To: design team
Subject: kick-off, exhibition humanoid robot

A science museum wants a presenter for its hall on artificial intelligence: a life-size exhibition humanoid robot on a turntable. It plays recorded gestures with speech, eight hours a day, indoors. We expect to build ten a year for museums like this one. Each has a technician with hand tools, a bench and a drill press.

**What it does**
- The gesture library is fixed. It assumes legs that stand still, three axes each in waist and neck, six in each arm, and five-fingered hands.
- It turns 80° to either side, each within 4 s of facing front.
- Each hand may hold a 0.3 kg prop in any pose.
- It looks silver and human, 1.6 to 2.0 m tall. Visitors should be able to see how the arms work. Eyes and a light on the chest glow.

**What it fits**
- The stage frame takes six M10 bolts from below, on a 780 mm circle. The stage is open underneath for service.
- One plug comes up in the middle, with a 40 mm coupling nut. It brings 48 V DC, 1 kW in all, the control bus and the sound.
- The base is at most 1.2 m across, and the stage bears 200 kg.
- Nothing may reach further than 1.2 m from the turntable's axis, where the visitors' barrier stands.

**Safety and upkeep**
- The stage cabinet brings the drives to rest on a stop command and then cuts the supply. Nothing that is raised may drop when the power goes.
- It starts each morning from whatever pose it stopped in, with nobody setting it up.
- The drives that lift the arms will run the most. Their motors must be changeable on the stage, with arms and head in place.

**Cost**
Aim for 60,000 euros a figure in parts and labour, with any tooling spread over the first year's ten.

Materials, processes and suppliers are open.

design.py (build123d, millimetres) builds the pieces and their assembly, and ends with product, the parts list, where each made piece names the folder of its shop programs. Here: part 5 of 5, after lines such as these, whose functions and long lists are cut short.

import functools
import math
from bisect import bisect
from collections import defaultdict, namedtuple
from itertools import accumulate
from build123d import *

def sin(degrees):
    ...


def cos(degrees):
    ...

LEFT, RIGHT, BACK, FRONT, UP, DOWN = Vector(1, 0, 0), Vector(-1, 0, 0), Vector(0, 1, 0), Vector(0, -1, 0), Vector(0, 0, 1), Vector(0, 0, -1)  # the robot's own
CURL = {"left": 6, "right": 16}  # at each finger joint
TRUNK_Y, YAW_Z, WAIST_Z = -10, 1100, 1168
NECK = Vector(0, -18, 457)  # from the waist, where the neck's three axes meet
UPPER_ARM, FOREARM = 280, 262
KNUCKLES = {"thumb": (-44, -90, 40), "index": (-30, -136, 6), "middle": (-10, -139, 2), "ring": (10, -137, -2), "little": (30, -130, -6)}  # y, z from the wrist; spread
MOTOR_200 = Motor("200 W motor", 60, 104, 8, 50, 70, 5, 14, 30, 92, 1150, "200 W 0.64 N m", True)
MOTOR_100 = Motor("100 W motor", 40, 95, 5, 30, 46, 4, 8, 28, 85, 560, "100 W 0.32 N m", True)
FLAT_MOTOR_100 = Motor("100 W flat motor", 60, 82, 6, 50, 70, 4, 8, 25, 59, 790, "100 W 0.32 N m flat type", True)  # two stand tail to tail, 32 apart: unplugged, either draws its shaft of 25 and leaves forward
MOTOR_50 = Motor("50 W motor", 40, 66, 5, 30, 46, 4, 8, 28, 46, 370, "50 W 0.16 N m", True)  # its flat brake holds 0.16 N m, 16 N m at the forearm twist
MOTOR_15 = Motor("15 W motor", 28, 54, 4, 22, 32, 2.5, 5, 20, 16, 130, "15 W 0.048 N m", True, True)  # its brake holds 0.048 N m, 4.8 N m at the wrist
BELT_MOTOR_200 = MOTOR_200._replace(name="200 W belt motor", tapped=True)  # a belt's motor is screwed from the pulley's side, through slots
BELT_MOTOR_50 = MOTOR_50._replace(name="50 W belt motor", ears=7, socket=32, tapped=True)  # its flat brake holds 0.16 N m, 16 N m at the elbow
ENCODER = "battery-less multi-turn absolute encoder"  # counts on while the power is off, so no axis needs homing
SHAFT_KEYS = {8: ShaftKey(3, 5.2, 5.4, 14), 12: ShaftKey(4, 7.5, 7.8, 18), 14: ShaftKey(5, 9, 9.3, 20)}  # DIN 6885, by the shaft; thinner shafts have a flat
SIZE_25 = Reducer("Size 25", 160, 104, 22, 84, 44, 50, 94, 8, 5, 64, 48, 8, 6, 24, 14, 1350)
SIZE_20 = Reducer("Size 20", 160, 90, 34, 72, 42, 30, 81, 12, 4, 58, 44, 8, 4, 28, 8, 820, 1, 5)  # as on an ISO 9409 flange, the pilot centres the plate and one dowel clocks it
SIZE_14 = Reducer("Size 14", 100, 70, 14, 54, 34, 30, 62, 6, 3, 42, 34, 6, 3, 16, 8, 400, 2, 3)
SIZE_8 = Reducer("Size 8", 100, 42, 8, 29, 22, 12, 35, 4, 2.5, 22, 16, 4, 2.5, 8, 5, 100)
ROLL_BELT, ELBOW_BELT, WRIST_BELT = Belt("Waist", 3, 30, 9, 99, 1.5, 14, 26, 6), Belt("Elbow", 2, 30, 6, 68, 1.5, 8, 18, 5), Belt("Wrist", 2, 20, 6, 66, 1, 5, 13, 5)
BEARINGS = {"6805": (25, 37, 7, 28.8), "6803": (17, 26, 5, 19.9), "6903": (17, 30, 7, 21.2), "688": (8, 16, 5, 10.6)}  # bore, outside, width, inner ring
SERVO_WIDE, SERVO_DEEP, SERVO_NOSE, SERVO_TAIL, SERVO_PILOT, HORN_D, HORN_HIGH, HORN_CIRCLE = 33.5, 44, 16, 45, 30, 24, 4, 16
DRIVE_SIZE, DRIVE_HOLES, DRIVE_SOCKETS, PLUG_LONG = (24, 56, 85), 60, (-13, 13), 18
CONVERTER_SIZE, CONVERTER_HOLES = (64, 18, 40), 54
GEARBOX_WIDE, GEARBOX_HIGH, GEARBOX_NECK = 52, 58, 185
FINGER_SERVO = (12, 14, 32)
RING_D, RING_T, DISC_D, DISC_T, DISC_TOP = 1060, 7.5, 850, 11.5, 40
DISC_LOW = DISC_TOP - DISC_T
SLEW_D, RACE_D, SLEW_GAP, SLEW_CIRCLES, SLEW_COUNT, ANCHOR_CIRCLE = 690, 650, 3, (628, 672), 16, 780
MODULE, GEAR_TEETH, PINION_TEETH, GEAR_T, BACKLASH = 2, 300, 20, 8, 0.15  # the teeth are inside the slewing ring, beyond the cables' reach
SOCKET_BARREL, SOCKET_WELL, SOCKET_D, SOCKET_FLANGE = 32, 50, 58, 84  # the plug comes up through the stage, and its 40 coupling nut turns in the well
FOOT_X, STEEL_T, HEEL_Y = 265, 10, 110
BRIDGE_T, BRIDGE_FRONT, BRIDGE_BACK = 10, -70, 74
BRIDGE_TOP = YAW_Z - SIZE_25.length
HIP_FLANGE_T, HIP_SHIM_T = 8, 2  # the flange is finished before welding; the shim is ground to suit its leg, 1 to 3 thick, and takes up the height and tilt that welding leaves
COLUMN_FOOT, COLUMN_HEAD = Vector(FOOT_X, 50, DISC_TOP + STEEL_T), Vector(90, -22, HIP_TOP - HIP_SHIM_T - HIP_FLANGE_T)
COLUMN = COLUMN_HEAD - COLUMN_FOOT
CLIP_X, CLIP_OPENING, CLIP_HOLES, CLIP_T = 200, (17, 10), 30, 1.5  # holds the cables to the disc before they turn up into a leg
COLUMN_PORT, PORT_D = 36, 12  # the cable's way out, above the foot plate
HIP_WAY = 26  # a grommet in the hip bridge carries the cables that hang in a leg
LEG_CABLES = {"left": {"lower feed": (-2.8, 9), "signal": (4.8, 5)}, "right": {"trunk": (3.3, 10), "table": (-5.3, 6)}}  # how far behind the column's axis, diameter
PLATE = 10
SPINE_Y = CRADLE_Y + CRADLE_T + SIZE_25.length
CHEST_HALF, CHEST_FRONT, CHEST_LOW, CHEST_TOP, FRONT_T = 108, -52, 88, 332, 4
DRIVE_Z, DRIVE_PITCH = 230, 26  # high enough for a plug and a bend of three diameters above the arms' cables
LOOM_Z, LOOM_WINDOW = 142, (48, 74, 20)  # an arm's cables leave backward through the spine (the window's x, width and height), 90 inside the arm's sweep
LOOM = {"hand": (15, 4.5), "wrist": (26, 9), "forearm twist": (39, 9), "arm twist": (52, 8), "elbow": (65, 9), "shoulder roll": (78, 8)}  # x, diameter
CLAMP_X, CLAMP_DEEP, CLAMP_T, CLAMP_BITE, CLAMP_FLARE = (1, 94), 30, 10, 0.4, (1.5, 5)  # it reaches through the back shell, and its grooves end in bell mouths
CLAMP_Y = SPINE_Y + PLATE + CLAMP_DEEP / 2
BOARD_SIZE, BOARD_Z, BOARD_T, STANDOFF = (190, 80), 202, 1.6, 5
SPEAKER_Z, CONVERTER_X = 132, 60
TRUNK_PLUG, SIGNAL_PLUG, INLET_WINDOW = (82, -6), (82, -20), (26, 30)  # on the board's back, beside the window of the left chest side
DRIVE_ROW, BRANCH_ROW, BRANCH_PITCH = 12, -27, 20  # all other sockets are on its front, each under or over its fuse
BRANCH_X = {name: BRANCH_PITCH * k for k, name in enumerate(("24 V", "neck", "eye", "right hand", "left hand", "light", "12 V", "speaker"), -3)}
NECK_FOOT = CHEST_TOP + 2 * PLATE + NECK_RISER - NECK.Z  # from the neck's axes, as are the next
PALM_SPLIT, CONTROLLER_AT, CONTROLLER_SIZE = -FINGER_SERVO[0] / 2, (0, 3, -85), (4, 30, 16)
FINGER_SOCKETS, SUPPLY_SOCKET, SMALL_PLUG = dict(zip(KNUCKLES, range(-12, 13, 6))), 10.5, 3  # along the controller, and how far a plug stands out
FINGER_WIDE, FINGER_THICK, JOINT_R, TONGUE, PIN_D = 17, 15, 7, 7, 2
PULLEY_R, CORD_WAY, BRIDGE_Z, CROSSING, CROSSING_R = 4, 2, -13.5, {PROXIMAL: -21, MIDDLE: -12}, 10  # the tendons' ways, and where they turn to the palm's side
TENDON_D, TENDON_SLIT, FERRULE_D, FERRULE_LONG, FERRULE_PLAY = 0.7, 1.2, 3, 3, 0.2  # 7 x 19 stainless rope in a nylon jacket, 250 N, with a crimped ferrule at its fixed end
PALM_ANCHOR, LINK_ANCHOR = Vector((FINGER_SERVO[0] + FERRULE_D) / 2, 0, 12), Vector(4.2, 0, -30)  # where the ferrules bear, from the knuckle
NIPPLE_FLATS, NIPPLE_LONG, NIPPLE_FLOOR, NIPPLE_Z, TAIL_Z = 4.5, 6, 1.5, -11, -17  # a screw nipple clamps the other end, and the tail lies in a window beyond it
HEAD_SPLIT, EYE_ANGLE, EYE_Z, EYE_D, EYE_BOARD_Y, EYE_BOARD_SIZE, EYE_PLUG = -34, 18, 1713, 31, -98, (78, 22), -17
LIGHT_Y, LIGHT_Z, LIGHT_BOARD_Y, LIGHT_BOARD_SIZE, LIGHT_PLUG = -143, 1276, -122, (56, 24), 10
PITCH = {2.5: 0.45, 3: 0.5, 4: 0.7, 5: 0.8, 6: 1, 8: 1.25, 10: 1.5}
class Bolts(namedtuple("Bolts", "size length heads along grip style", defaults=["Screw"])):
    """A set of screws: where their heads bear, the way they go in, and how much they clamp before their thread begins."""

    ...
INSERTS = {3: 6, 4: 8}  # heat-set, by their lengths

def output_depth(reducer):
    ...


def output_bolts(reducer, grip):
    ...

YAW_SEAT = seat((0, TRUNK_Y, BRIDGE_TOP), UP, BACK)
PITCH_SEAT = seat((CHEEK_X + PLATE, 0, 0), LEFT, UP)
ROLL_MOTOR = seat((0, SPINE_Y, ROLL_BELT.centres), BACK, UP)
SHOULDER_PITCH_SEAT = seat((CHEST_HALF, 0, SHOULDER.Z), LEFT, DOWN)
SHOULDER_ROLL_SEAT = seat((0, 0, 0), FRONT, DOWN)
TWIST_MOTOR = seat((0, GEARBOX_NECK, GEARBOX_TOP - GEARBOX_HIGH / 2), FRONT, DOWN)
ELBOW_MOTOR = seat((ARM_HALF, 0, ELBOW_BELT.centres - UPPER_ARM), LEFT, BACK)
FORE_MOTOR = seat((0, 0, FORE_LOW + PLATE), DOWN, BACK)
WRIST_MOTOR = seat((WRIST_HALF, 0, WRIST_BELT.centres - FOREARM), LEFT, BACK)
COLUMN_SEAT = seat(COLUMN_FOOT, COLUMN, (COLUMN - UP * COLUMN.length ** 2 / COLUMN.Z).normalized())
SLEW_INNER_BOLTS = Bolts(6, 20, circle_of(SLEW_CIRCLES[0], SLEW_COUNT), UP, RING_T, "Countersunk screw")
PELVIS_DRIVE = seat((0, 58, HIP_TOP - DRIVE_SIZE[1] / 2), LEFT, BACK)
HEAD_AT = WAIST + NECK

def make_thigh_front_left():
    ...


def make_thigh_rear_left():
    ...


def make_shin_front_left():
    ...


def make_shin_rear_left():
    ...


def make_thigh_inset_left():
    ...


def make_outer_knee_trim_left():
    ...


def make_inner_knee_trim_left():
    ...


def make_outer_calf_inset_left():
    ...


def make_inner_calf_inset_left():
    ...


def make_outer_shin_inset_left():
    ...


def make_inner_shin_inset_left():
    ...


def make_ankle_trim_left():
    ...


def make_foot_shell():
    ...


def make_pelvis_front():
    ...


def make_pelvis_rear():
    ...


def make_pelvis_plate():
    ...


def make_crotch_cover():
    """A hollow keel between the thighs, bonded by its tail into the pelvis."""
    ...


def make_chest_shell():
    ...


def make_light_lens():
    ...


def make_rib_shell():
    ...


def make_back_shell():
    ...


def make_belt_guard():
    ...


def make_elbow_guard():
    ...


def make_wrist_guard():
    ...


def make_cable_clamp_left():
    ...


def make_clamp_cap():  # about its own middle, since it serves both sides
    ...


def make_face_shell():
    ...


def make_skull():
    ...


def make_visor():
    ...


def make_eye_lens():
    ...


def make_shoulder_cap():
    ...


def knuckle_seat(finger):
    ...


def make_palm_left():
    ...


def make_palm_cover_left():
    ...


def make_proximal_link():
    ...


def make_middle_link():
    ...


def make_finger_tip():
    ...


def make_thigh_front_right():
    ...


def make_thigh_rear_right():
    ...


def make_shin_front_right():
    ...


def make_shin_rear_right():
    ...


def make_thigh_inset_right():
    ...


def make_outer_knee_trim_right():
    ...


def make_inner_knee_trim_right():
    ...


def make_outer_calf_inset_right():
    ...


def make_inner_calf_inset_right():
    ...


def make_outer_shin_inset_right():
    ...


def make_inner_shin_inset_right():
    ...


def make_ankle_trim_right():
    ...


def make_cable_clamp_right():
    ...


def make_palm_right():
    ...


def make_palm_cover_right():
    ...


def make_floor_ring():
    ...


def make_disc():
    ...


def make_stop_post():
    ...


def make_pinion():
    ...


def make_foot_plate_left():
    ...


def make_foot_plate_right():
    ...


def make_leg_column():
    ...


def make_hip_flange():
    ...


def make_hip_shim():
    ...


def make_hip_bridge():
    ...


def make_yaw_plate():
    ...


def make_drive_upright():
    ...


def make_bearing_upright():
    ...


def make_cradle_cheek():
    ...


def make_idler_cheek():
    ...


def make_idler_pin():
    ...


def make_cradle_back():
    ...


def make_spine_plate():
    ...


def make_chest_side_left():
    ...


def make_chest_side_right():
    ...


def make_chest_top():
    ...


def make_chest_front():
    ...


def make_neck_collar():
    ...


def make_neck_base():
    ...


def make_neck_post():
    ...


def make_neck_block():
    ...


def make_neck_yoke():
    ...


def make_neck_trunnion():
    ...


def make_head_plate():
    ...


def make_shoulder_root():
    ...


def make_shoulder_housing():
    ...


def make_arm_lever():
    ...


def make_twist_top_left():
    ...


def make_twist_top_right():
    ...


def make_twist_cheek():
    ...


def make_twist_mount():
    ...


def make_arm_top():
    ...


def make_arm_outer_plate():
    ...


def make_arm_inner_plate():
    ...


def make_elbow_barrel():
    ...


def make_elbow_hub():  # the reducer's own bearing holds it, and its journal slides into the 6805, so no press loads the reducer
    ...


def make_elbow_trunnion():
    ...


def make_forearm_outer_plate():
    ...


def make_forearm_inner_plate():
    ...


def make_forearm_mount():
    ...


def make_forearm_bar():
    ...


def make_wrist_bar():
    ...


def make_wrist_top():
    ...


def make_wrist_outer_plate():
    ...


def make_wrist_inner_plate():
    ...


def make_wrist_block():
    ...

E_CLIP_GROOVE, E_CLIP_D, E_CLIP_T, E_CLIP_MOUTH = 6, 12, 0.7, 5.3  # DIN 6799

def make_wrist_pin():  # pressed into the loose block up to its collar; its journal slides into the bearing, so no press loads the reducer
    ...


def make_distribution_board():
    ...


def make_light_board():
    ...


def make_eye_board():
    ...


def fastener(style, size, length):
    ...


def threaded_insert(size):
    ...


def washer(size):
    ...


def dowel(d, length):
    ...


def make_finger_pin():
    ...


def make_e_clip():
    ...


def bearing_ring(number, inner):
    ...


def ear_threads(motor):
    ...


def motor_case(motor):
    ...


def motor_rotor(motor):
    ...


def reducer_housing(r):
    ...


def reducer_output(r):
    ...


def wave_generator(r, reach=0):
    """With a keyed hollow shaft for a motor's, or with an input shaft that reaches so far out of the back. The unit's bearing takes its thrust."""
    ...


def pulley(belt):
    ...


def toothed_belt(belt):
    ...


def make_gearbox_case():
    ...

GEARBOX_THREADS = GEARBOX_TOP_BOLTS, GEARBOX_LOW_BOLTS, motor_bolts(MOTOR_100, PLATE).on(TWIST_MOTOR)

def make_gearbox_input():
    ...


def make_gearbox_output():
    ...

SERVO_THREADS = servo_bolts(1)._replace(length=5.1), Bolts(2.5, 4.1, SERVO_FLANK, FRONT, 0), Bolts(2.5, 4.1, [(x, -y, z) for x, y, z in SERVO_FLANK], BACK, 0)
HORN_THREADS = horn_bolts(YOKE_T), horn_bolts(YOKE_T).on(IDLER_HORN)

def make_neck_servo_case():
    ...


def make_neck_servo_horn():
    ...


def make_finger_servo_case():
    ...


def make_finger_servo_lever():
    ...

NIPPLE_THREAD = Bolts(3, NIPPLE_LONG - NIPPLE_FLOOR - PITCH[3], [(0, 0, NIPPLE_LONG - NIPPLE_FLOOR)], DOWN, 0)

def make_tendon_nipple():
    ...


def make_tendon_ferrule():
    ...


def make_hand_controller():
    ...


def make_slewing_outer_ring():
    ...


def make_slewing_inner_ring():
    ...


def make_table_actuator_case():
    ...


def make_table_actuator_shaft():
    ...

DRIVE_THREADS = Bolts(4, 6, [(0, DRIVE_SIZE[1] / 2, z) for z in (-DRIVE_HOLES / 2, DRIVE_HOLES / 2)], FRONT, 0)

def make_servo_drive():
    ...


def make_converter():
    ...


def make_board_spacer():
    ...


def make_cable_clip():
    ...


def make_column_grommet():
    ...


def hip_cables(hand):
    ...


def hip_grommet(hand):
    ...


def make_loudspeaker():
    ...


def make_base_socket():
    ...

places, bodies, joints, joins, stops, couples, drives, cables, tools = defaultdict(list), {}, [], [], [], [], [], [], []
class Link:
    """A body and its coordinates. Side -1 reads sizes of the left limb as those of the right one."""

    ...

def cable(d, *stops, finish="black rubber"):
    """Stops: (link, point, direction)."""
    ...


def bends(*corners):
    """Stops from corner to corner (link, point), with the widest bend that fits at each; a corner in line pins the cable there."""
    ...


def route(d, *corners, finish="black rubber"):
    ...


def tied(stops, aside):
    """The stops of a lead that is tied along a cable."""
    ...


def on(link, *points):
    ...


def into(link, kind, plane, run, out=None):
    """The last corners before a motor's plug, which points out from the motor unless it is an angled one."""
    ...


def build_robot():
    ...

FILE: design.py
# ---------------------------------------------------------------- cables
# The stage cabinet (48 V 1 kW supply, the feeds' fuses, safety relay, show computer, amplifier) is left out; its lead ends at the base socket.
#   Its two-channel stop button makes the drives ramp to rest; half a second later two contactors in series drop all three feeds (stop category 1).
#   Spring brakes then hold the waist and the arms down to the wrists, also if the mains fails: the forearm twists and the wrists with 16 and 4.8 N m,
#   against 0.5 and 0.7 N m of weight and payload at most. The neck and the fingers have no brake. The turntable coasts between its stop posts.
# Each feed has its own two 30 A contacts in the base socket:
#   48 V upper feed, fused at 25 A: trunk cable (2 x 4 mm2) to the distribution board's XT60.
#   48 V lower feed, fused at 20 A (2 x 2.5 mm2 and CAN): the pelvis drive, for waist yaw and waist pitch.
#   48 V table feed, fused at 5 A (2 x 0.75 mm2 and CAN): the table actuator, 4 A.
# Seven chest drives, 2 x 15 A peak, each with its own fuse, socket (two 11 A contacts a pole) and lead (2 x 1.5 mm2 and CAN): the middle one waist roll, 15 A;
#   on each side, from the middle out, wrist and shoulder pitch, forearm twist and arm twist, elbow and shoulder roll, 10 A each (8.5 A from the rail at both peaks).
#   Peak phase currents: 200 W 15 A, 100 W 8 A, 50 W 4 A, 15 W 1.5 A. One hybrid cable a motor carries its phases, its encoder and
#   its brake, which the drive's brake output releases: 1.5 mm2 for 200 W, 0.75 mm2 for the others. The five loops of each arm are spiral-wrapped.
#   Every motor's encoder is multi-turn absolute and the servos sense their outputs, so each axis knows its angle after any stop.
# Each converter is fed through a 5 A fuse (4 x 1 mm2), and gives its output back to the board, where every branch has a fuse:
#   24 V, 5 A: the three neck servos on one bus lead (5 A; 2 x 0.75 mm2 and CAN), and the eye board (1 A).
#   12 V, 8 A: each hand controller (3 A; 2 x 0.5 mm2 and CAN; five finger servos of 0.5 A), and the light board (1 A).
# The upper CAN bus and the loudspeaker's pair come up in the signal cable and cross the board; the lower CAN bus branches in the base socket.
# The plugs at the boards, servos and table actuator, and the ties that hold each lead to the frame beside its plug, are left undrawn
MOTOR_CABLE, DRIVE_LEAD, CONVERTER_LEAD, NECK_LEAD, EYE_LEAD = {MOTOR_200: 9, MOTOR_100: 8}, 7, 6, 5, 3


def finger_cords(wrist, chain):
    """A tendon for each outer joint hangs by its ferrule two links up, runs over the back of the joint between, crosses to the palm's side and wraps
    the joint's pulley; the pulleys are equal, so the joints bend alike. With the finger straight, its tail is drawn taut and the nipple's screw is set,
    at build and whenever it needs taking up. An elastic cord over the backs straightens the finger: it is tied round the first link's bridge and the tip's,
    drawn to 1.5 times its free length, and so pulls 2 N with the finger straight."""
    r = PULLEY_R + 0.4
    stop = lambda link, at, x, z, lean=0, y=-0.55: (link, at.from_local_coords((x, y, z)), at.x_dir * sin(lean) - at.z_dir * cos(lean))
    first, knuckle = chain[0]
    ferrule = lambda link, anchor: [stop(link, knuckle, anchor.X, anchor.Z + z, y=0) for z in (FERRULE_LONG, 0)]
    starts = [[*ferrule(wrist, PALM_ANCHOR), stop(wrist, knuckle, 6.5, JOINT_R, -14, 0), stop(first, knuckle, r, -2)], [*ferrule(first, LINK_ANCHOR), stop(first, chain[1][1], r, 0)]]
    for start, (link, at), (after, joint), z, lean in zip(starts, chain, chain[1:], CROSSING.values(), (25, 32)):
        cable(TENDON_D, *start, stop(link, at, r, z + 3), stop(link, at, r - 3 * sin(lean), z - 3 * cos(lean), -lean), stop(link, joint, -r * cos(lean), r * sin(lean), -lean),
              stop(after, joint, -r * cos(50), -r * sin(50), 50), stop(after, joint, 0, -JOINT_R - 1, y=0), stop(after, joint, 0, NIPPLE_Z - NIPPLE_FLATS / 2, y=0),
              stop(after, joint, -3, TAIL_Z + 1, -90, 0), stop(after, joint, 1 - FINGER_THICK / 2, TAIL_Z + 1, -90, 0), finish="black plastic")
    backs = [stop(link, at, r + 0.4, z, y=0.4) for link, at in chain for z in (0, BRIDGE_Z - 2)]
    over = [stop(first, knuckle, LINK_ANCHOR.X + FERRULE_D / 2 + 0.5, LINK_ANCHOR.Z + z, y=0) for z in (FERRULE_LONG, 0)]
    cable(1, stop(first, knuckle, r + 0.4, BRIDGE_Z + 2, y=0.4), backs[1], *over, *backs[2:], finish="black elastic cord")  # its two knots are left undrawn


def leads(d, colours, link, *corners):
    """Single wires side by side along x."""
    for k, colour in enumerate(colours):
        route(d, *on(link, *(Vector(p) + LEFT * (k - (len(colours) - 1) / 2) * (d + 0.1) for p in corners)), finish=f"{colour} plastic")


def from_drive(chest, k, rear, z):
    """Out of a chest drive's motor plug, and down to that height."""
    x, y = k * DRIVE_PITCH, SPINE_Y - DRIVE_SIZE[1] / 2 + DRIVE_SOCKETS[rear]
    return on(chest, (x, y, DRIVE_Z - DRIVE_SIZE[2] / 2 - PLUG_LONG), (x, y, z))


def from_board(chest, x, row, out):
    """Out of a socket on the board's front, or on its back if out is negative."""
    y = CHEST_FRONT - FRONT_T - STANDOFF - BOARD_T * (out > 0)
    return on(chest, (x, y, BOARD_Z + row), (x, y - out, BOARD_Z + row))

def into_leg(floor, table, hand, name):
    """From the base socket in a loose clockwise spiral on the floor ring, with slack for the table's travel, and through the clip under the disc."""
    side, (behind, d) = (1 if hand == "left" else -1), LEG_CABLES[hand][name]
    out, lying, clipped, y = side * behind, RING_T + d / 2 + 0.2, DISC_LOW - CLIP_OPENING[1] / 2, COLUMN_FOOT.Y + behind
    turn = [(SOCKET_D / 2, out, 21), (68 + out, out, 21), (68 + out, -72 - out, lying), (-98 - out, -72 - out, lying), (-98 - out, 126 + out, lying)]
    spiral = [(floor if k < 4 else table, (side * a, side * b, z)) for k, (a, b, z) in enumerate(turn)]
    last = [(90 + out / 2, 126 + out, lying), (150 + out / 2, y, clipped)] if side > 0 else [(-144 - out, -126 - out, lying), (-144 - out, y, clipped)]
    return spiral + on(table, *last, (side * (CLIP_X - 6), y, clipped), (side * (FOOT_X - 37.5), y, clipped))


def up_the_column(floor, table, hand, name):
    """On up the leg, and straight through the grommet that it hangs from."""
    leg, aside = table.at((0, 0, 0), 1 if hand == "left" else -1), BACK * LEG_CABLES[hand][name][0]
    bend = COLUMN_FOOT + COLUMN * (DISC_LOW - CLIP_OPENING[1] / 2 - COLUMN_FOOT.Z) / COLUMN.Z
    return into_leg(floor, table, hand, name) + on(leg, bend + aside * (2 if hand == "right" else 1), *(COLUMN_HEAD + aside + UP * z for z in (0, HIP_FLANGE_T - 1, BRIDGE_TOP + 2 - COLUMN_HEAD.Z)))


def wire_pelvis(floor, table, fork, cradle, chest):
    rising = lambda hand, name, z: [*(way := up_the_column(floor, table, hand, name)), (way[-1][0], Vector(way[-1][1].X, way[-1][1].Y, z))]
    inlet = lambda spot, out: from_board(chest, *spot, -out)[::-1]
    route(10, *rising("right", "trunk", 1094), *on(table, (-86, 86, 1084), (10, 90, 1076)), *on(fork, (76, 58, -90)), *on(cradle, (78, 62, 20)), *on(chest, (76, 4, 104)), *inlet(TRUNK_PLUG, 62))
    route(5, *rising("left", "signal", 1078), *on(table, (84, 40, 1068), (128, 44, 1066), (128, 84, 1072)), *on(fork, (92, 56, -70)), *on(cradle, (90, 56, 20)), *on(chest, (86, -14, 96)), *inlet(SIGNAL_PLUG, 44))
    _, y, z = PELVIS_DRIVE.origin
    x = DRIVE_SIZE[2] / 2 + PLUG_LONG
    route(9, *rising("left", "lower feed", 1088), *on(table, (110, y, 1088), (110, y, z), (x, y, z)))
    port, (behind, d) = COLUMN_SEAT.from_local_coords((0, 0, COLUMN_PORT)), LEG_CABLES["right"]["table"]
    route(d, *into_leg(floor, table, "right", "table"), *on(table.at((0, 0, 0), -1), (FOOT_X + 6, COLUMN_FOOT.Y + behind, 23.5), port + Vector(7, -1, 0), *(port + COLUMN_SEAT.x_dir * out for out in (16, 44)), (220, -6, 76), (255.2, -31.1, 76)))
    low, high = (z + up for up in DRIVE_SOCKETS)
    route(MOTOR_CABLE[MOTOR_200], *on(table, (-x, y, low), (-x - 30, y, low)), *into(table, MOTOR_200, YAW_SEAT.offset(-BRIDGE_T), x + 23, RIGHT))
    route(MOTOR_CABLE[MOTOR_200], *on(table, (-x, y, high), (-124, y, high), (-124, y + 4, 1100)), *on(fork, (-52, 80, -56)), *on(cradle, (-78, 68, 42)), *into(cradle, MOTOR_200, PITCH_SEAT.offset(-PLATE), 22, BACK))


def over_the_board(chest, name, x):
    """A branch's lead, up between the drives' leads."""
    return from_board(chest, BRANCH_X[name], BRANCH_ROW, 34) + on(chest, (x, -97, 254))


def wire_chest(chest, neck, head):
    route(MOTOR_CABLE[MOTOR_200], *from_drive(chest, 0, False, 139), into(chest, BELT_MOTOR_200, ROLL_MOTOR, 0, BACK)[-1])
    for x in (k * DRIVE_PITCH for k in range(-3, 4)):  # over the chest front's edge, so that it can be tipped out with the leads on
        route(DRIVE_LEAD, *from_board(chest, x, DRIVE_ROW, 42), *on(chest, (x, -104.6, 258), (x, -48, 258), (x, -16, DRIVE_Z), (x, SPINE_Y - DRIVE_SIZE[1] - PLUG_LONG, DRIVE_Z)))
    face = CHEST_FRONT - FRONT_T
    for x in (BRANCH_X["24 V"], BRANCH_X["12 V"]):
        route(CONVERTER_LEAD, *from_board(chest, x, BRANCH_ROW, 34), *on(chest, (x, -96.6, SPEAKER_Z), (x, face - CONVERTER_SIZE[1], SPEAKER_Z)))
    for colour, aside in (("red", -1.25), ("black", 1.25)):
        route(1.6, *from_board(chest, BRANCH_X["speaker"] + aside, BRANCH_ROW, 16 + aside), *on(chest, (70, -78 - aside, 157), (8 - aside, -72 - aside, 156), (8 - aside, face - 3, 156)), finish=f"{colour} plastic")
        route(1.4, *from_board(chest, BRANCH_X["light"] + aside, BRANCH_ROW, 24), *on(chest, (BRANCH_X["light"] + aside, -87, 52 - aside), (LIGHT_PLUG - aside, -87, 52 - aside),  # slack to lift the chest shell off
              *((LIGHT_PLUG - aside, y, LIGHT_Z - WAIST_Z) for y in (-87, LIGHT_BOARD_Y + BOARD_T - TRUNK_Y))), finish=f"{colour} plastic")
    flank, tail, z = SERVO_WIDE / 2, NECK.Y + SERVO_TAIL, NECK.Z + NECK_FOOT - PLATE - 37
    route(NECK_LEAD, *over_the_board(chest, "neck", BRANCH_X["neck"] - 2), *on(chest, (-42, -58, z), (-42, -24, z), (-flank, -24, z)))
    route(NECK_LEAD, *on(chest, (-13, tail, z), (-13, 46, z), (-47, 46, z - 4), (-47, 82, z - 8), (0, 82, z - 8), (0, 34, z - 8), (0, 34, 376)), *on(neck, (0, 62, -50), (0, 56, -15), (0, flank, -15)))
    route(NECK_LEAD, *on(neck, (8, flank, 0), (8, 48, 0), (8, 48, 82)), *on(head, (8, -52, 82), (8, -52, SERVO_TAIL)))
    route(EYE_LEAD, *from_board(chest, BRANCH_X["eye"], BRANCH_ROW, 26), *on(chest, (-35, -90, 196), (-35, -97, 254), (-35, -50, 317), (-35, 34, 317), (-7, 34, 317), (-7, 34, 376)), *on(neck, (-7, 64, -58), (-9, 27, -21), (-9, 40, 80)),
          *on(head, *((EYE_PLUG, y, EYE_Z - HEAD_AT.Z) for y in (-20, EYE_BOARD_Y + BOARD_T - HEAD_AT.Y))))


LOOPS = {  # corners of the free loops, from the waist; each has 40 or more to spare round the trunk at the worst corner of the arm's ranges
    "left": {"shoulder roll": [(90, 224, 98), (118, 260, 78), (196, 274, 106)],
             "arm twist": [(54, 234, 62), (92, 214, -46), (192, 132, -60), (212, 122, 10)],
             "elbow": [(76, 268, 82), (128, 264, -24), (224, 180, -122), (302, 96, 44)],
             "forearm twist": [(28, 238, 58), (24, 248, -150), (160, 248, -148), (262, 186, -18), (336, 68, -56)],
             "wrist": [(26, 264, 78), (26, 268, -142), (104, 252, -254), (178, 208, -184), (284, 136, -70)]},
    "right": {"shoulder roll": [(92, 220, 98), (118, 250, 80), (194, 280, 108)],
              "arm twist": [(48, 234, 66), (86, 208, -34), (186, 134, -46), (210, 128, 24)],
              "elbow": [(98, 290, 80), (104, 264, -46), (122, 192, -150), (188, 116, -26)],
              "forearm twist": [(30, 216, 84), (22, 256, -128), (134, 274, -62), (198, 190, 180), (256, 102, -156)],
              "wrist": [(26, 272, 76), (26, 262, -158), (84, 192, -238), (220, 142, -162), (358, 114, -172)]}}
FINGER_LEADS = {"thumb": [(-15, -62), (-15, -99), (-9, -99)], "index": [(-3, -101)], "middle": [(3, -102.5)], "ring": [], "little": [(20, -93.5), (20, -98.5), (15, -98.5)]}  # corners in the palm: y, z


def wire_arm(hand, chest, shoulder, lever, upper, fore, lower, wrist):
    def clamped(name, *before):
        """In line with its groove from those y on, and through the clamp."""
        return on(chest, *((LOOM[name][0], y, LOOM_Z) for y in (*before, CLAMP_Y + CLAMP_DEEP / 2)))

    route(MOTOR_CABLE[MOTOR_100], *from_drive(chest, 1, False, LOOM_Z), *into(chest, FLAT_MOTOR_100, SHOULDER_PITCH_SEAT.offset(-PLATE), 93))
    hanging = Link(lever.name, chest.frame, chest.side)  # the loops hang free, and their outer halves are drawn as going with the arm
    ends = {"shoulder roll": (3, True, into(shoulder, MOTOR_100, SHOULDER_ROLL_SEAT.offset(-PLATE), 56, BACK)), "elbow": (3, False, into(upper, BELT_MOTOR_50, ELBOW_MOTOR, 30)),
            "arm twist": (2, True, into(lever, MOTOR_100, TWIST_MOTOR, GEARBOX_NECK - 40, FRONT)), "forearm twist": (2, False, into(fore, MOTOR_50, FORE_MOTOR, 30)),
            "wrist": (1, True, into(lower, MOTOR_15, WRIST_MOTOR, 44))}  # the drive, whether its rear socket, and the motor's end
    for name, (k, rear, end) in ends.items():
        corners = LOOPS[hand][name]
        loop = on(chest, (LOOM[name][0], 170, LOOM_Z), *corners[:2]) + on(hanging, *corners[2:]) + end
        route(LOOM[name][1], *from_drive(chest, k, rear, LOOM_Z), *clamped(name, *[SPINE_Y - 4] * (not rear)), *loop)
    over = on(chest, (DRIVE_PITCH / 2, -34, 254))  # the hand's lead goes with the last loop, the wrist's
    inside = bends(*over_the_board(chest.at((0, 0, 0), 1), f"{hand} hand", chest.side * DRIVE_PITCH / 2), *over, *clamped("hand", -34))
    along = tied(bends(*clamped("wrist"), *loop), chest.way(RIGHT) * 7)
    *beside, (link, p, way) = (stop for stop in along if min((stop[1] - free).length for free in (inside[-1][1], lower.point(end[-1][1]))) > 56)
    x, y, z = Vector(CONTROLLER_AT) + LEFT * (PALM_SPLIT + CONTROLLER_SIZE[0] / 2 + 0.5)
    out = CONTROLLER_SIZE[2] / 2 + SMALL_PLUG
    tail = bends((link, p), (link, p + way * 16), *on(lower, (-6, 44, -240), (-3, 26, -FOREARM - 8)), *on(wrist, (-1, 15.5, -38), (-1, 15.5, -56), (x, 15.5, -67), (x, y + SUPPLY_SOCKET, z + out)))
    cable(LOOM["hand"][1], *inside, *beside, *tail)
    for finger, corners in FINGER_LEADS.items():  # from each servo's end into its own plug
        at, plug = knuckle_seat(finger), y + FINGER_SOCKETS[finger]
        way = [at.from_local_coords((x, 0, FINGER_SERVO[2] + up)) for up in (0, 4.5)] + [(x, *corner) for corner in corners]
        leads(0.8, ("red", "black", "white"), wrist, *way, (x, plug, z - out))


# ---------------------------------------------------------------- pieces
SILVER, TITANIUM, DARK, BRIGHT, BLACK = "#c9cacd paint", "#8f8b86 paint", "#45464a paint", "aluminium", "#1b1b1d paint"
ALUMINIUM, STEEL = "aluminium 6061-T6", "mild steel S235"
BOTH = lambda *names: [f"{name} {hand}" for name in names for hand in ("left", "right")]
MADE = [
    (STEEL, "#6a6865 paint", ["Floor ring", "Disc"]),
    (STEEL, "dark grey paint", [*BOTH("Foot plate"), "Leg column", "Hip flange"]),
    (STEEL, "blackened steel", ["Hip shim"]),
    ("steel C45", "blackened steel", ["Stop post", "Pinion", "Idler pin", "Elbow trunnion", "Wrist pin", "Neck trunnion"]),
    (ALUMINIUM, "black anodised aluminium", ["Hip bridge", "Yaw plate", "Drive upright", "Bearing upright", "Cradle cheek", "Idler cheek", "Cradle back", "Spine plate", *BOTH("Chest side"), "Chest top", "Chest front"]),
    (ALUMINIUM, BRIGHT, ["Neck post", "Neck block", "Neck yoke", "Head plate", "Shoulder root", "Shoulder housing", "Arm lever", *BOTH("Twist top"), "Twist cheek", "Twist mount", "Arm top",
                         "Arm outer plate", "Arm inner plate", "Elbow barrel", "Elbow hub", "Forearm outer plate", "Forearm inner plate", "Forearm mount", "Forearm bar", "Wrist bar", "Wrist top",
                         "Wrist outer plate", "Wrist inner plate", "Wrist block", "Neck base", "Neck collar"]),
    ("PA12", SILVER, [*BOTH("Thigh front", "Thigh rear", "Shin front", "Shin rear"), "Foot shell", "Pelvis plate", "Chest shell", "Rib shell", "Back shell", "Face shell", "Skull", "Shoulder cap"]),
    ("PA12", TITANIUM, ["Pelvis front", "Pelvis rear"]),
    ("PA12", BLACK, ["Crotch cover"]),
    ("PA12", DARK, [*BOTH("Thigh inset", "Outer knee trim", "Inner knee trim", "Outer calf inset", "Inner calf inset", "Outer shin inset", "Inner shin inset", "Ankle trim"), "Visor"]),
    ("PA12", "black plastic", [*BOTH("Palm", "Palm cover", "Cable clamp"), "Clamp cap", "Belt guard", "Proximal link", "Middle link", "Finger tip"]),
    ("resin", "#e58cff plastic", ["Light lens"]),
    ("resin", "#dbe4e8 plastic", ["Elbow guard", "Wrist guard"]),
    ("acrylic", "#26352e plastic", ["Eye lens"]),
    ("FR4", "green plastic", ["Distribution board", "Light board", "Eye board"])]
pieces = {name: {"folder": name.lower().replace(" ", "_"), "material": material, "finish": finish} for material, finish, names in MADE for name in names}


def buy(name, sold_as, finish, material, grams, *threads):
    pieces[name] = {"bought": sold_as, "finish": finish, "material": material, "grams": grams, **({"threads": [t for bolts in threads for t in bolts.threads()]} if threads else {})}


for kind in (MOTOR_200, MOTOR_100, FLAT_MOTOR_100, MOTOR_50, MOTOR_15, BELT_MOTOR_200, BELT_MOTOR_50):
    sold_as = f"servo motor 48 V {kind.rating} 3000 rpm, {kind.flange} flange{' with tapped holes' * kind.tapped}, {'keyed shaft, ' * (kind.shaft in SHAFT_KEYS)}with {'spring-applied brake and ' * kind.brake}{ENCODER}"
    buy(f"{kind.name} case", sold_as, BLACK, "aluminium", round(0.78 * kind.grams), *[ear_threads(kind)] * kind.tapped)
    buy(f"{kind.name} rotor", sold_as, "steel", "steel", round(0.22 * kind.grams))
for size in (SIZE_25, SIZE_20, SIZE_14, SIZE_8):
    sold_as = f"strain wave reducer {size.name.lower()}, {size.ratio}:1, sealed, with input bearings and crossed roller output bearing{('', ', a dowel hole in its output', ', two dowel holes in its output')[size.pins]}"
    buy(f"{size.name} housing", sold_as, "steel", "steel", round(0.55 * size.grams))
    buy(f"{size.name} output", sold_as, "steel", "steel", round(0.33 * size.grams), output_bolts(size, 0)._replace(length=output_depth(size) - 2 * PITCH[size.out_screw]))
    for part in {SIZE_20: ["wave generator"], SIZE_8: ["input shaft"]}.get(size, ["wave generator", "input shaft"]):
        buy(f"{size.name} {part}", sold_as, "steel", "steel", round(0.12 * size.grams))
for belt in (ROLL_BELT, ELBOW_BELT, WRIST_BELT):
    profile = "HTD 3M" if belt.pitch == 3 else "GT2"
    buy(f"{belt.name} pulley", f"timing pulley {profile}, {belt.teeth} teeth, bore {belt.bore}{' with keyway' * (belt.bore in SHAFT_KEYS)}", BRIGHT, "aluminium", belt.bore * 2 - 4,
        Bolts(3, belt.hub / 2 - belt.bore / 2 - 1, [(belt.hub / 2, 0, belt.hub_long / 2)], RIGHT, 0))
    buy(f"{belt.name} belt", f"timing belt {profile}, {2 * belt.centres + belt.teeth * belt.pitch} long, {belt.width} wide", "black rubber", "rubber", belt.width // 2)
for number in BEARINGS:
    pieces.update({f"Bearing {number} {ring} ring": {"bought": f"BEARING {number}"} for ring in ("inner", "outer")})
pieces["E-clip"] = {"bought": f"DIN6799 {E_CLIP_GROOVE}", "flexible": True}
for part, finish, grams, threads in (("case", BRIGHT, 330, GEARBOX_THREADS), ("input", "steel", 70, ()), ("output", "steel", 30, ())):
    buy(f"Gearbox {part}", "right-angle bevel gearbox 1:1 with a long motor adapter, 40 flange", finish, "aluminium" if part == "case" else "steel", grams, *threads)
for part, finish, grams, threads in (("case", BLACK, 150, SERVO_THREADS), ("horn", BRIGHT, 20, HORN_THREADS)):
    buy(f"Neck servo {part}", "CAN bus servo 24 V, 3 N m rated, 9 N m stall, metal spur gears 272:1, 12-bit magnetic encoder, horn with centring boss and dowel hole, idler with recess", finish, "aluminium", grams, *threads)
for part, grams in (("case", 14), ("lever", 3)):
    buy(f"Finger servo {part}", "coreless micro servo 12 V, 0.15 N m rated, 0.5 N m stall, steel spur gears, with position sensor", BLACK, "aluminium", grams)
for part, finish, grams in (("case", BLACK, 310), ("shaft", "steel", 50)):
    buy(f"Table actuator {part}", f"planetary servo actuator 48 V, 36:1, 8 N m rated, 24 N m peak, keyed 12 shaft, with CAN driver and {ENCODER}", finish, "aluminium", grams)
for ring, grams, threads in (("outer", 5600, ()), ("inner", 7000, [SLEW_INNER_BOLTS])):
    buy(f"Slewing {ring} ring", f"four-point slewing ring bearing {SLEW_D} x {DISC_LOW - RING_T:g}, sealed, with internal gear module {MODULE}, {GEAR_TEETH} teeth", "blackened steel", "steel", grams, *threads)
buy("Servo drive", "two-axis servo drive 48 V, 2 x 15 A peak, CANopen, with brake outputs, dynamic braking and keyed 20 A plugs", BLACK, "aluminium", 170, DRIVE_THREADS)
buy("Converter 24 V", "DC-DC converter 48 V to 24 V 5 A", BRIGHT, "aluminium", 70)
buy("Converter 12 V", "DC-DC converter 48 V to 12 V 8 A", BRIGHT, "aluminium", 70)
buy("Hand controller", "five-channel finger servo controller module 12 V 4 A, CAN", "green paint", "FR4", 4)
buy("Board spacer", f"round spacer 6 x 3.4 x {STANDOFF}", BRIGHT, "aluminium", 0.5)
buy("Cable clip", f"rubber-lined saddle clip for cables, {CLIP_OPENING[0]} x {CLIP_OPENING[1]}", "zinc steel", "steel", 5)
buy("Column grommet", f"rubber cable grommet, hole {PORT_D}, bore 6", "black rubber", "rubber", 0.6)
for hand in LEG_CABLES:
    buy(f"Hip grommet {hand}", f"split rubber strain-relief grommet, hole {HIP_WAY}, for cable {' and '.join(str(d) for _, d in hip_cables(hand))}", "black rubber", "rubber", 10)
buy("Loudspeaker", "loudspeaker 50 mm, 8 ohm 10 W", BLACK, "steel", 75)
buy("Base socket", "recessed flanged hybrid socket 48 V, six 30 A contacts, two CAN pairs and audio", BLACK, "aluminium", 110)
buy("Finger pin", f"coiled spring pin ISO 8750 {PIN_D} x 16", "steel", "spring steel", 0.3)
buy("Tendon ferrule", f"crimped stop ferrule {FERRULE_D} x {FERRULE_LONG} for wire rope {TENDON_D}", "copper", "copper", 0.2)
buy("Tendon nipple", f"hexagon screw nipple {NIPPLE_FLATS} x {NIPPLE_LONG}, M3, for wire rope {TENDON_D}", "brass", "brass", 0.6, NIPPLE_THREAD)
pieces.update({f"Insert M{size}": {"bought": f"INSERT M{size}x{length}"} for size, length in INSERTS.items()})
STANDARD = {"Screw": "ISO4762", "Button screw": "ISO7380", "Countersunk screw": "ISO10642", "Set screw": "ISO4026", "Washer": "ISO7089"}

if __name__ == "__main__":
    order = build_robot()
    pieces.update({name: {"bought": f"{STANDARD[style]} {name.split()[-1]}"} for name in places if (style := name.rpartition(" ")[0]) in STANDARD})
    pieces.update({name: {"bought": f"ISO2338 {name.split()[-1]}"} for name in places if name.startswith("Dowel")})
    copies = lambda name, piece: [at * piece for at in places[name]]
    assembly = Compound(children=[
        *copies("Disc", make_disc()),  # Disc
        *copies("Slewing inner ring", make_slewing_inner_ring()),  # Slewing inner ring
        *copies("Slewing outer ring", make_slewing_outer_ring()),  # Slewing outer ring
        *copies("Cable clip", make_cable_clip()),  # Cable clip
        *copies("Floor ring", make_floor_ring()),  # Floor ring
        *copies("Stop post", make_stop_post()),  # Stop post
        *copies("Base socket", make_base_socket()),  # Base socket
        *copies("Foot plate left", make_foot_plate_left()),  # Foot plate left
        *copies("Leg column", make_leg_column()),  # Leg column
        *copies("Hip flange", make_hip_flange()),  # Hip flange
        *copies("Foot plate right", make_foot_plate_right()),  # Foot plate right
        *copies("Column grommet", make_column_grommet()),  # Column grommet
        *copies("Table actuator case", make_table_actuator_case()),  # Table actuator case
        *copies("Table actuator shaft", make_table_actuator_shaft()),  # Table actuator shaft
        *copies("Pinion", make_pinion()),  # Pinion
        *copies("Foot shell", make_foot_shell()),  # Foot shell
        *copies("Ankle trim left", make_ankle_trim_left()),  # Ankle trim left
        *copies("Ankle trim right", make_ankle_trim_right()),  # Ankle trim right
        *copies("Shin front left", make_shin_front_left()),  # Shin front left
        *copies("Shin rear left", make_shin_rear_left()),  # Shin rear left
        *copies("Thigh front left", make_thigh_front_left()),  # Thigh front left
        *copies("Thigh rear left", make_thigh_rear_left()),  # Thigh rear left
        *copies("Thigh inset left", make_thigh_inset_left()),  # Thigh inset left
        *copies("Outer knee trim left", make_outer_knee_trim_left()),  # Outer knee trim left
        *copies("Inner knee trim left", make_inner_knee_trim_left()),  # Inner knee trim left
        *copies("Outer calf inset left", make_outer_calf_inset_left()),  # Outer calf inset left
        *copies("Inner calf inset left", make_inner_calf_inset_left()),  # Inner calf inset left
        *copies("Outer shin inset left", make_outer_shin_inset_left()),  # Outer shin inset left
        *copies("Inner shin inset left", make_inner_shin_inset_left()),  # Inner shin inset left
        *copies("Shin front right", make_shin_front_right()),  # Shin front right
        *copies("Shin rear right", make_shin_rear_right()),  # Shin rear right
        *copies("Thigh front right", make_thigh_front_right()),  # Thigh front right
        *copies("Thigh rear right", make_thigh_rear_right()),  # Thigh rear right
        *copies("Thigh inset right", make_thigh_inset_right()),  # Thigh inset right
        *copies("Outer knee trim right", make_outer_knee_trim_right()),  # Outer knee trim right
        *copies("Inner knee trim right", make_inner_knee_trim_right()),  # Inner knee trim right
        *copies("Outer calf inset right", make_outer_calf_inset_right()),  # Outer calf inset right
        *copies("Inner calf inset right", make_inner_calf_inset_right()),  # Inner calf inset right
        *copies("Outer shin inset right", make_outer_shin_inset_right()),  # Outer shin inset right
        *copies("Inner shin inset right", make_inner_shin_inset_right()),  # Inner shin inset right
        *copies("Hip shim", make_hip_shim()),  # Hip shim
        *copies("Hip bridge", make_hip_bridge()),  # Hip bridge
        *copies("Size 25 housing", reducer_housing(SIZE_25)),  # Size 25 housing
        *copies("Size 25 output", reducer_output(SIZE_25)),  # Size 25 output
        *copies("Size 25 wave generator", wave_generator(SIZE_25)),  # Size 25 wave generator
        *copies("200 W motor case", motor_case(MOTOR_200)),  # 200 W motor case
        *copies("200 W motor rotor", motor_rotor(MOTOR_200)),  # 200 W motor rotor
        *copies("Hip grommet left", hip_grommet("left")),  # Hip grommet left
        *copies("Hip grommet right", hip_grommet("right")),  # Hip grommet right
        *copies("200 W belt motor case", motor_case(BELT_MOTOR_200)),  # 200 W belt motor case
        *copies("200 W belt motor rotor", motor_rotor(BELT_MOTOR_200)),  # 200 W belt motor rotor
        *copies("Servo drive", make_servo_drive()),  # Servo drive
        *copies("Spine plate", make_spine_plate()),  # Spine plate
        *copies("Size 25 input shaft", wave_generator(SIZE_25, MOTOR_200.reach)),  # Size 25 input shaft
        *copies("Waist pulley", pulley(ROLL_BELT)),  # Waist pulley
        *copies("Waist belt", toothed_belt(ROLL_BELT)),  # Waist belt
        *copies("Belt guard", make_belt_guard()),  # Belt guard
        *copies("Cradle back", make_cradle_back()),  # Cradle back
        *copies("Cradle cheek", make_cradle_cheek()),  # Cradle cheek
        *copies("Idler cheek", make_idler_cheek()),  # Idler cheek
        *copies("Idler pin", make_idler_pin()),  # Idler pin
        *copies("Chest side left", make_chest_side_left()),  # Chest side left
        *copies("Chest side right", make_chest_side_right()),  # Chest side right
        *copies("Size 20 housing", reducer_housing(SIZE_20)),  # Size 20 housing
        *copies("Size 20 output", reducer_output(SIZE_20)),  # Size 20 output
        *copies("Size 20 wave generator", wave_generator(SIZE_20)),  # Size 20 wave generator
        *copies("100 W flat motor case", motor_case(FLAT_MOTOR_100)),  # 100 W flat motor case
        *copies("100 W flat motor rotor", motor_rotor(FLAT_MOTOR_100)),  # 100 W flat motor rotor
        *copies("100 W motor case", motor_case(MOTOR_100)),  # 100 W motor case
        *copies("100 W motor rotor", motor_rotor(MOTOR_100)),  # 100 W motor rotor
        *copies("Chest top", make_chest_top()),  # Chest top
        *copies("Neck base", make_neck_base()),  # Neck base
        *copies("Neck servo case", make_neck_servo_case()),  # Neck servo case
        *copies("Neck servo horn", make_neck_servo_horn()),  # Neck servo horn
        *copies("Bearing 6805 outer ring", bearing_ring("6805", False)),  # Bearing 6805 outer ring
        *copies("Bearing 6805 inner ring", bearing_ring("6805", True)),  # Bearing 6805 inner ring
        *copies("Neck post", make_neck_post()),  # Neck post
        *copies("Neck collar", make_neck_collar()),  # Neck collar
        *copies("Chest front", make_chest_front()),  # Chest front
        *copies("Converter 24 V", make_converter()),  # Converter 24 V
        *copies("Converter 12 V", make_converter()),  # Converter 12 V
        *copies("Loudspeaker", make_loudspeaker()),  # Loudspeaker
        *copies("Board spacer", make_board_spacer()),  # Board spacer
        *copies("Distribution board", make_distribution_board()),  # Distribution board
        *copies("Drive upright", make_drive_upright()),  # Drive upright
        *copies("Bearing upright", make_bearing_upright()),  # Bearing upright
        *copies("Bearing 6903 outer ring", bearing_ring("6903", False)),  # Bearing 6903 outer ring
        *copies("Bearing 6903 inner ring", bearing_ring("6903", True)),  # Bearing 6903 inner ring
        *copies("Yaw plate", make_yaw_plate()),  # Yaw plate
        *copies("Pelvis rear", make_pelvis_rear()),  # Pelvis rear
        *copies("Pelvis front", make_pelvis_front()),  # Pelvis front
        *copies("Pelvis plate", make_pelvis_plate()),  # Pelvis plate
        *copies("Crotch cover", make_crotch_cover()),  # Crotch cover
        *copies("Cable clamp left", make_cable_clamp_left()),  # Cable clamp left
        *copies("Clamp cap", make_clamp_cap()),  # Clamp cap
        *copies("Cable clamp right", make_cable_clamp_right()),  # Cable clamp right
        *copies("Back shell", make_back_shell()),  # Back shell
        *copies("Rib shell", make_rib_shell()),  # Rib shell
        *copies("Chest shell", make_chest_shell()),  # Chest shell
        *copies("Light board", make_light_board()),  # Light board
        *copies("Light lens", make_light_lens()),  # Light lens
        *copies("Neck block", make_neck_block()),  # Neck block
        *copies("Head plate", make_head_plate()),  # Head plate
        *copies("Neck yoke", make_neck_yoke()),  # Neck yoke
        *copies("Neck trunnion", make_neck_trunnion()),  # Neck trunnion
        *copies("Face shell", make_face_shell()),  # Face shell
        *copies("Eye board", make_eye_board()),  # Eye board
        *copies("Visor", make_visor()),  # Visor
        *copies("Eye lens", make_eye_lens()),  # Eye lens
        *copies("Skull", make_skull()),  # Skull
        *copies("Shoulder root", make_shoulder_root()),  # Shoulder root
        *copies("Shoulder housing", make_shoulder_housing()),  # Shoulder housing
        *copies("Shoulder cap", make_shoulder_cap()),  # Shoulder cap
        *copies("Gearbox case", make_gearbox_case()),  # Gearbox case
        *copies("Gearbox input", make_gearbox_input()),  # Gearbox input
        *copies("Twist mount", make_twist_mount()),  # Twist mount
        *copies("Size 14 housing", reducer_housing(SIZE_14)),  # Size 14 housing
        *copies("Size 14 output", reducer_output(SIZE_14)),  # Size 14 output
        *copies("Size 14 wave generator", wave_generator(SIZE_14)),  # Size 14 wave generator
        *copies("Gearbox output", make_gearbox_output()),  # Gearbox output
        *copies("Twist top left", make_twist_top_left()),  # Twist top left
        *copies("Twist cheek", make_twist_cheek()),  # Twist cheek
        *copies("Arm lever", make_arm_lever()),  # Arm lever
        *copies("Arm top", make_arm_top()),  # Arm top
        *copies("Arm outer plate", make_arm_outer_plate()),  # Arm outer plate
        *copies("Elbow trunnion", make_elbow_trunnion()),  # Elbow trunnion
        *copies("Size 14 input shaft", wave_generator(SIZE_14, MOTOR_50.reach)),  # Size 14 input shaft
        *copies("50 W motor case", motor_case(MOTOR_50)),  # 50 W motor case
        *copies("50 W motor rotor", motor_rotor(MOTOR_50)),  # 50 W motor rotor
        *copies("50 W belt motor case", motor_case(BELT_MOTOR_50)),  # 50 W belt motor case
        *copies("50 W belt motor rotor", motor_rotor(BELT_MOTOR_50)),  # 50 W belt motor rotor
        *copies("Elbow hub", make_elbow_hub()),  # Elbow hub
        *copies("Elbow barrel", make_elbow_barrel()),  # Elbow barrel
        *copies("Arm inner plate", make_arm_inner_plate()),  # Arm inner plate
        *copies("Forearm mount", make_forearm_mount()),  # Forearm mount
        *copies("Wrist top", make_wrist_top()),  # Wrist top
        *copies("Wrist outer plate", make_wrist_outer_plate()),  # Wrist outer plate
        *copies("Size 8 housing", reducer_housing(SIZE_8)),  # Size 8 housing
        *copies("Size 8 output", reducer_output(SIZE_8)),  # Size 8 output
        *copies("Size 8 input shaft", wave_generator(SIZE_8, MOTOR_15.reach)),  # Size 8 input shaft
        *copies("15 W motor case", motor_case(MOTOR_15)),  # 15 W motor case
        *copies("15 W motor rotor", motor_rotor(MOTOR_15)),  # 15 W motor rotor
        *copies("Wrist pulley", pulley(WRIST_BELT)),  # Wrist pulley
        *copies("Wrist belt", toothed_belt(WRIST_BELT)),  # Wrist belt
        *copies("Wrist guard", make_wrist_guard()),  # Wrist guard
        *copies("Wrist block", make_wrist_block()),  # Wrist block
        *copies("Wrist pin", make_wrist_pin()),  # Wrist pin
        *copies("Wrist bar", make_wrist_bar()),  # Wrist bar

        *copies("Wrist inner plate", make_wrist_inner_plate()),  # Wrist inner plate
        *copies("Bearing 688 outer ring", bearing_ring("688", False)),  # Bearing 688 outer ring
        *copies("Bearing 688 inner ring", bearing_ring("688", True)),  # Bearing 688 inner ring
        *copies("E-clip", make_e_clip()),  # E-clip
        *copies("Palm left", make_palm_left()),  # Palm left
        *copies("Finger servo case", make_finger_servo_case()),  # Finger servo case
        *copies("Finger servo lever", make_finger_servo_lever()),  # Finger servo lever
        *copies("Proximal link", make_proximal_link()),  # Proximal link
        *copies("Finger pin", make_finger_pin()),  # Finger pin
        *copies("Finger tip", make_finger_tip()),  # Finger tip
        *copies("Middle link", make_middle_link()),  # Middle link
        *copies("Tendon ferrule", make_tendon_ferrule()),  # Tendon ferrule
        *copies("Tendon nipple", make_tendon_nipple()),  # Tendon nipple
        *copies("Hand controller", make_hand_controller()),  # Hand controller
        *copies("Palm cover left", make_palm_cover_left()),  # Palm cover left
        *copies("Forearm inner plate", make_forearm_inner_plate()),  # Forearm inner plate
        *copies("Forearm bar", make_forearm_bar()),  # Forearm bar
        *copies("Forearm outer plate", make_forearm_outer_plate()),  # Forearm outer plate
        *copies("Bearing 6803 outer ring", bearing_ring("6803", False)),  # Bearing 6803 outer ring
        *copies("Bearing 6803 inner ring", bearing_ring("6803", True)),  # Bearing 6803 inner ring
        *copies("Elbow pulley", pulley(ELBOW_BELT)),  # Elbow pulley
        *copies("Elbow belt", toothed_belt(ELBOW_BELT)),  # Elbow belt
        *copies("Elbow guard", make_elbow_guard()),  # Elbow guard
        *copies("Twist top right", make_twist_top_right()),  # Twist top right
        *copies("Palm right", make_palm_right()),  # Palm right
        *copies("Palm cover right", make_palm_cover_right()),  # Palm cover right
        *copies("Button screw M3x8", fastener("Button screw", 3, 8)),  # Button screw M3x8
        *copies("Button screw M4x12", fastener("Button screw", 4, 12)),  # Button screw M4x12
        *copies("Countersunk screw M6x20", fastener("Countersunk screw", 6, 20)),  # Countersunk screw M6x20
        *copies("Dowel 3x6", dowel(3, 6)),  # Dowel 3x6
        *copies("Dowel 3x10", dowel(3, 10)),  # Dowel 3x10
        *copies("Dowel 3x12", dowel(3, 12)),  # Dowel 3x12
        *copies("Dowel 3x14", dowel(3, 14)),  # Dowel 3x14
        *copies("Dowel 4x14", dowel(4, 14)),  # Dowel 4x14
        *copies("Dowel 4x20", dowel(4, 20)),  # Dowel 4x20
        *copies("Dowel 5x14", dowel(5, 14)),  # Dowel 5x14
        *copies("Dowel 5x24", dowel(5, 24)),  # Dowel 5x24
        *copies("Dowel 6x16", dowel(6, 16)),  # Dowel 6x16
        *copies("Dowel 6x20", dowel(6, 20)),  # Dowel 6x20
        *copies("Insert M3", threaded_insert(3)),  # Insert M3
        *copies("Insert M4", threaded_insert(4)),  # Insert M4
        *copies("Screw M2.5x8", fastener("Screw", 2.5, 8)),  # Screw M2.5x8
        *copies("Screw M2.5x10", fastener("Screw", 2.5, 10)),  # Screw M2.5x10
        *copies("Screw M2.5x12", fastener("Screw", 2.5, 12)),  # Screw M2.5x12
        *copies("Screw M2.5x14", fastener("Screw", 2.5, 14)),  # Screw M2.5x14
        *copies("Screw M2.5x16", fastener("Screw", 2.5, 16)),  # Screw M2.5x16
        *copies("Screw M3x6", fastener("Screw", 3, 6)),  # Screw M3x6
        *copies("Screw M3x8", fastener("Screw", 3, 8)),  # Screw M3x8
        *copies("Screw M3x10", fastener("Screw", 3, 10)),  # Screw M3x10
        *copies("Screw M3x12", fastener("Screw", 3, 12)),  # Screw M3x12
        *copies("Screw M3x14", fastener("Screw", 3, 14)),  # Screw M3x14
        *copies("Screw M3x16", fastener("Screw", 3, 16)),  # Screw M3x16
        *copies("Screw M3x20", fastener("Screw", 3, 20)),  # Screw M3x20
        *copies("Screw M4x8", fastener("Screw", 4, 8)),  # Screw M4x8
        *copies("Screw M4x10", fastener("Screw", 4, 10)),  # Screw M4x10
        *copies("Screw M4x12", fastener("Screw", 4, 12)),  # Screw M4x12
        *copies("Screw M4x14", fastener("Screw", 4, 14)),  # Screw M4x14
        *copies("Screw M4x16", fastener("Screw", 4, 16)),  # Screw M4x16
        *copies("Screw M4x20", fastener("Screw", 4, 20)),  # Screw M4x20
        *copies("Screw M4x35", fastener("Screw", 4, 35)),  # Screw M4x35
        *copies("Screw M4x40", fastener("Screw", 4, 40)),  # Screw M4x40
        *copies("Screw M5x16", fastener("Screw", 5, 16)),  # Screw M5x16
        *copies("Screw M5x20", fastener("Screw", 5, 20)),  # Screw M5x20
        *copies("Screw M5x25", fastener("Screw", 5, 25)),  # Screw M5x25
        *copies("Screw M5x30", fastener("Screw", 5, 30)),  # Screw M5x30
        *copies("Screw M6x14", fastener("Screw", 6, 14)),  # Screw M6x14
        *copies("Screw M6x16", fastener("Screw", 6, 16)),  # Screw M6x16
        *copies("Screw M6x20", fastener("Screw", 6, 20)),  # Screw M6x20
        *copies("Screw M8x20", fastener("Screw", 8, 20)),  # Screw M8x20
        *copies("Set screw M3x4", fastener("Set screw", 3, 4)),  # Set screw M3x4
        *copies("Set screw M5x5", fastener("Set screw", 5, 5)),  # Set screw M5x5
        *copies("Washer M2.5", washer(2.5)),  # Washer M2.5
        *copies("Washer M4", washer(4)),  # Washer M4
        *copies("Washer M5", washer(5)),  # Washer M5
    ])

    product = {
        "name": "Exhibition humanoid robot on a turntable", "yearly": 10, "pieces": pieces, "bodies": bodies, "joins": joins, "joints": joints, "stops": stops, "couples": couples,
        "drives": drives, "tools": tools, "cables": cables, "order": order,
        "spec": {"grams": 175000, "size": [RING_D, RING_D, None], "volts": 48, "watts": 1000},  # an estimate: 58 kg of figure, and 117 kg of turntable
        "show": [
            {"move": {"turntable": 20, "waist yaw": -12, "waist roll": -13, "waist pitch": 14, "neck roll": 12, "neck pitch": 15, "left shoulder roll": 8, "right shoulder roll": 8}, "seconds": 1.5},
            {"light": True, "seconds": 0.3},
            {"move": {"waist pitch": 4, "neck pitch": 0, "neck yaw": -30, "right shoulder pitch": 75, "right shoulder roll": 25, "right elbow": 65, "right arm twist": 0, "right forearm twist": 60, "right wrist": 50,
                      "left elbow": 55, "left arm twist": 40, "left forearm twist": 60, **{f"right {finger} knuckle": -CURL["right"] for finger in KNUCKLES}}, "seconds": 1.5},
            {"move": {"turntable": -10, "waist yaw": 15, "neck yaw": 35, "right arm twist": -35, "right wrist": 5, "left shoulder pitch": 45, "left shoulder roll": 45, "left wrist": -30,
                      **{f"left {finger} knuckle": 55 for finger in KNUCKLES if finger != "thumb"}, "left thumb knuckle": 25}, "seconds": 1.7},
            {"move": {drive["joint"]: 0 for drive in drives}, "seconds": 1.7}]}
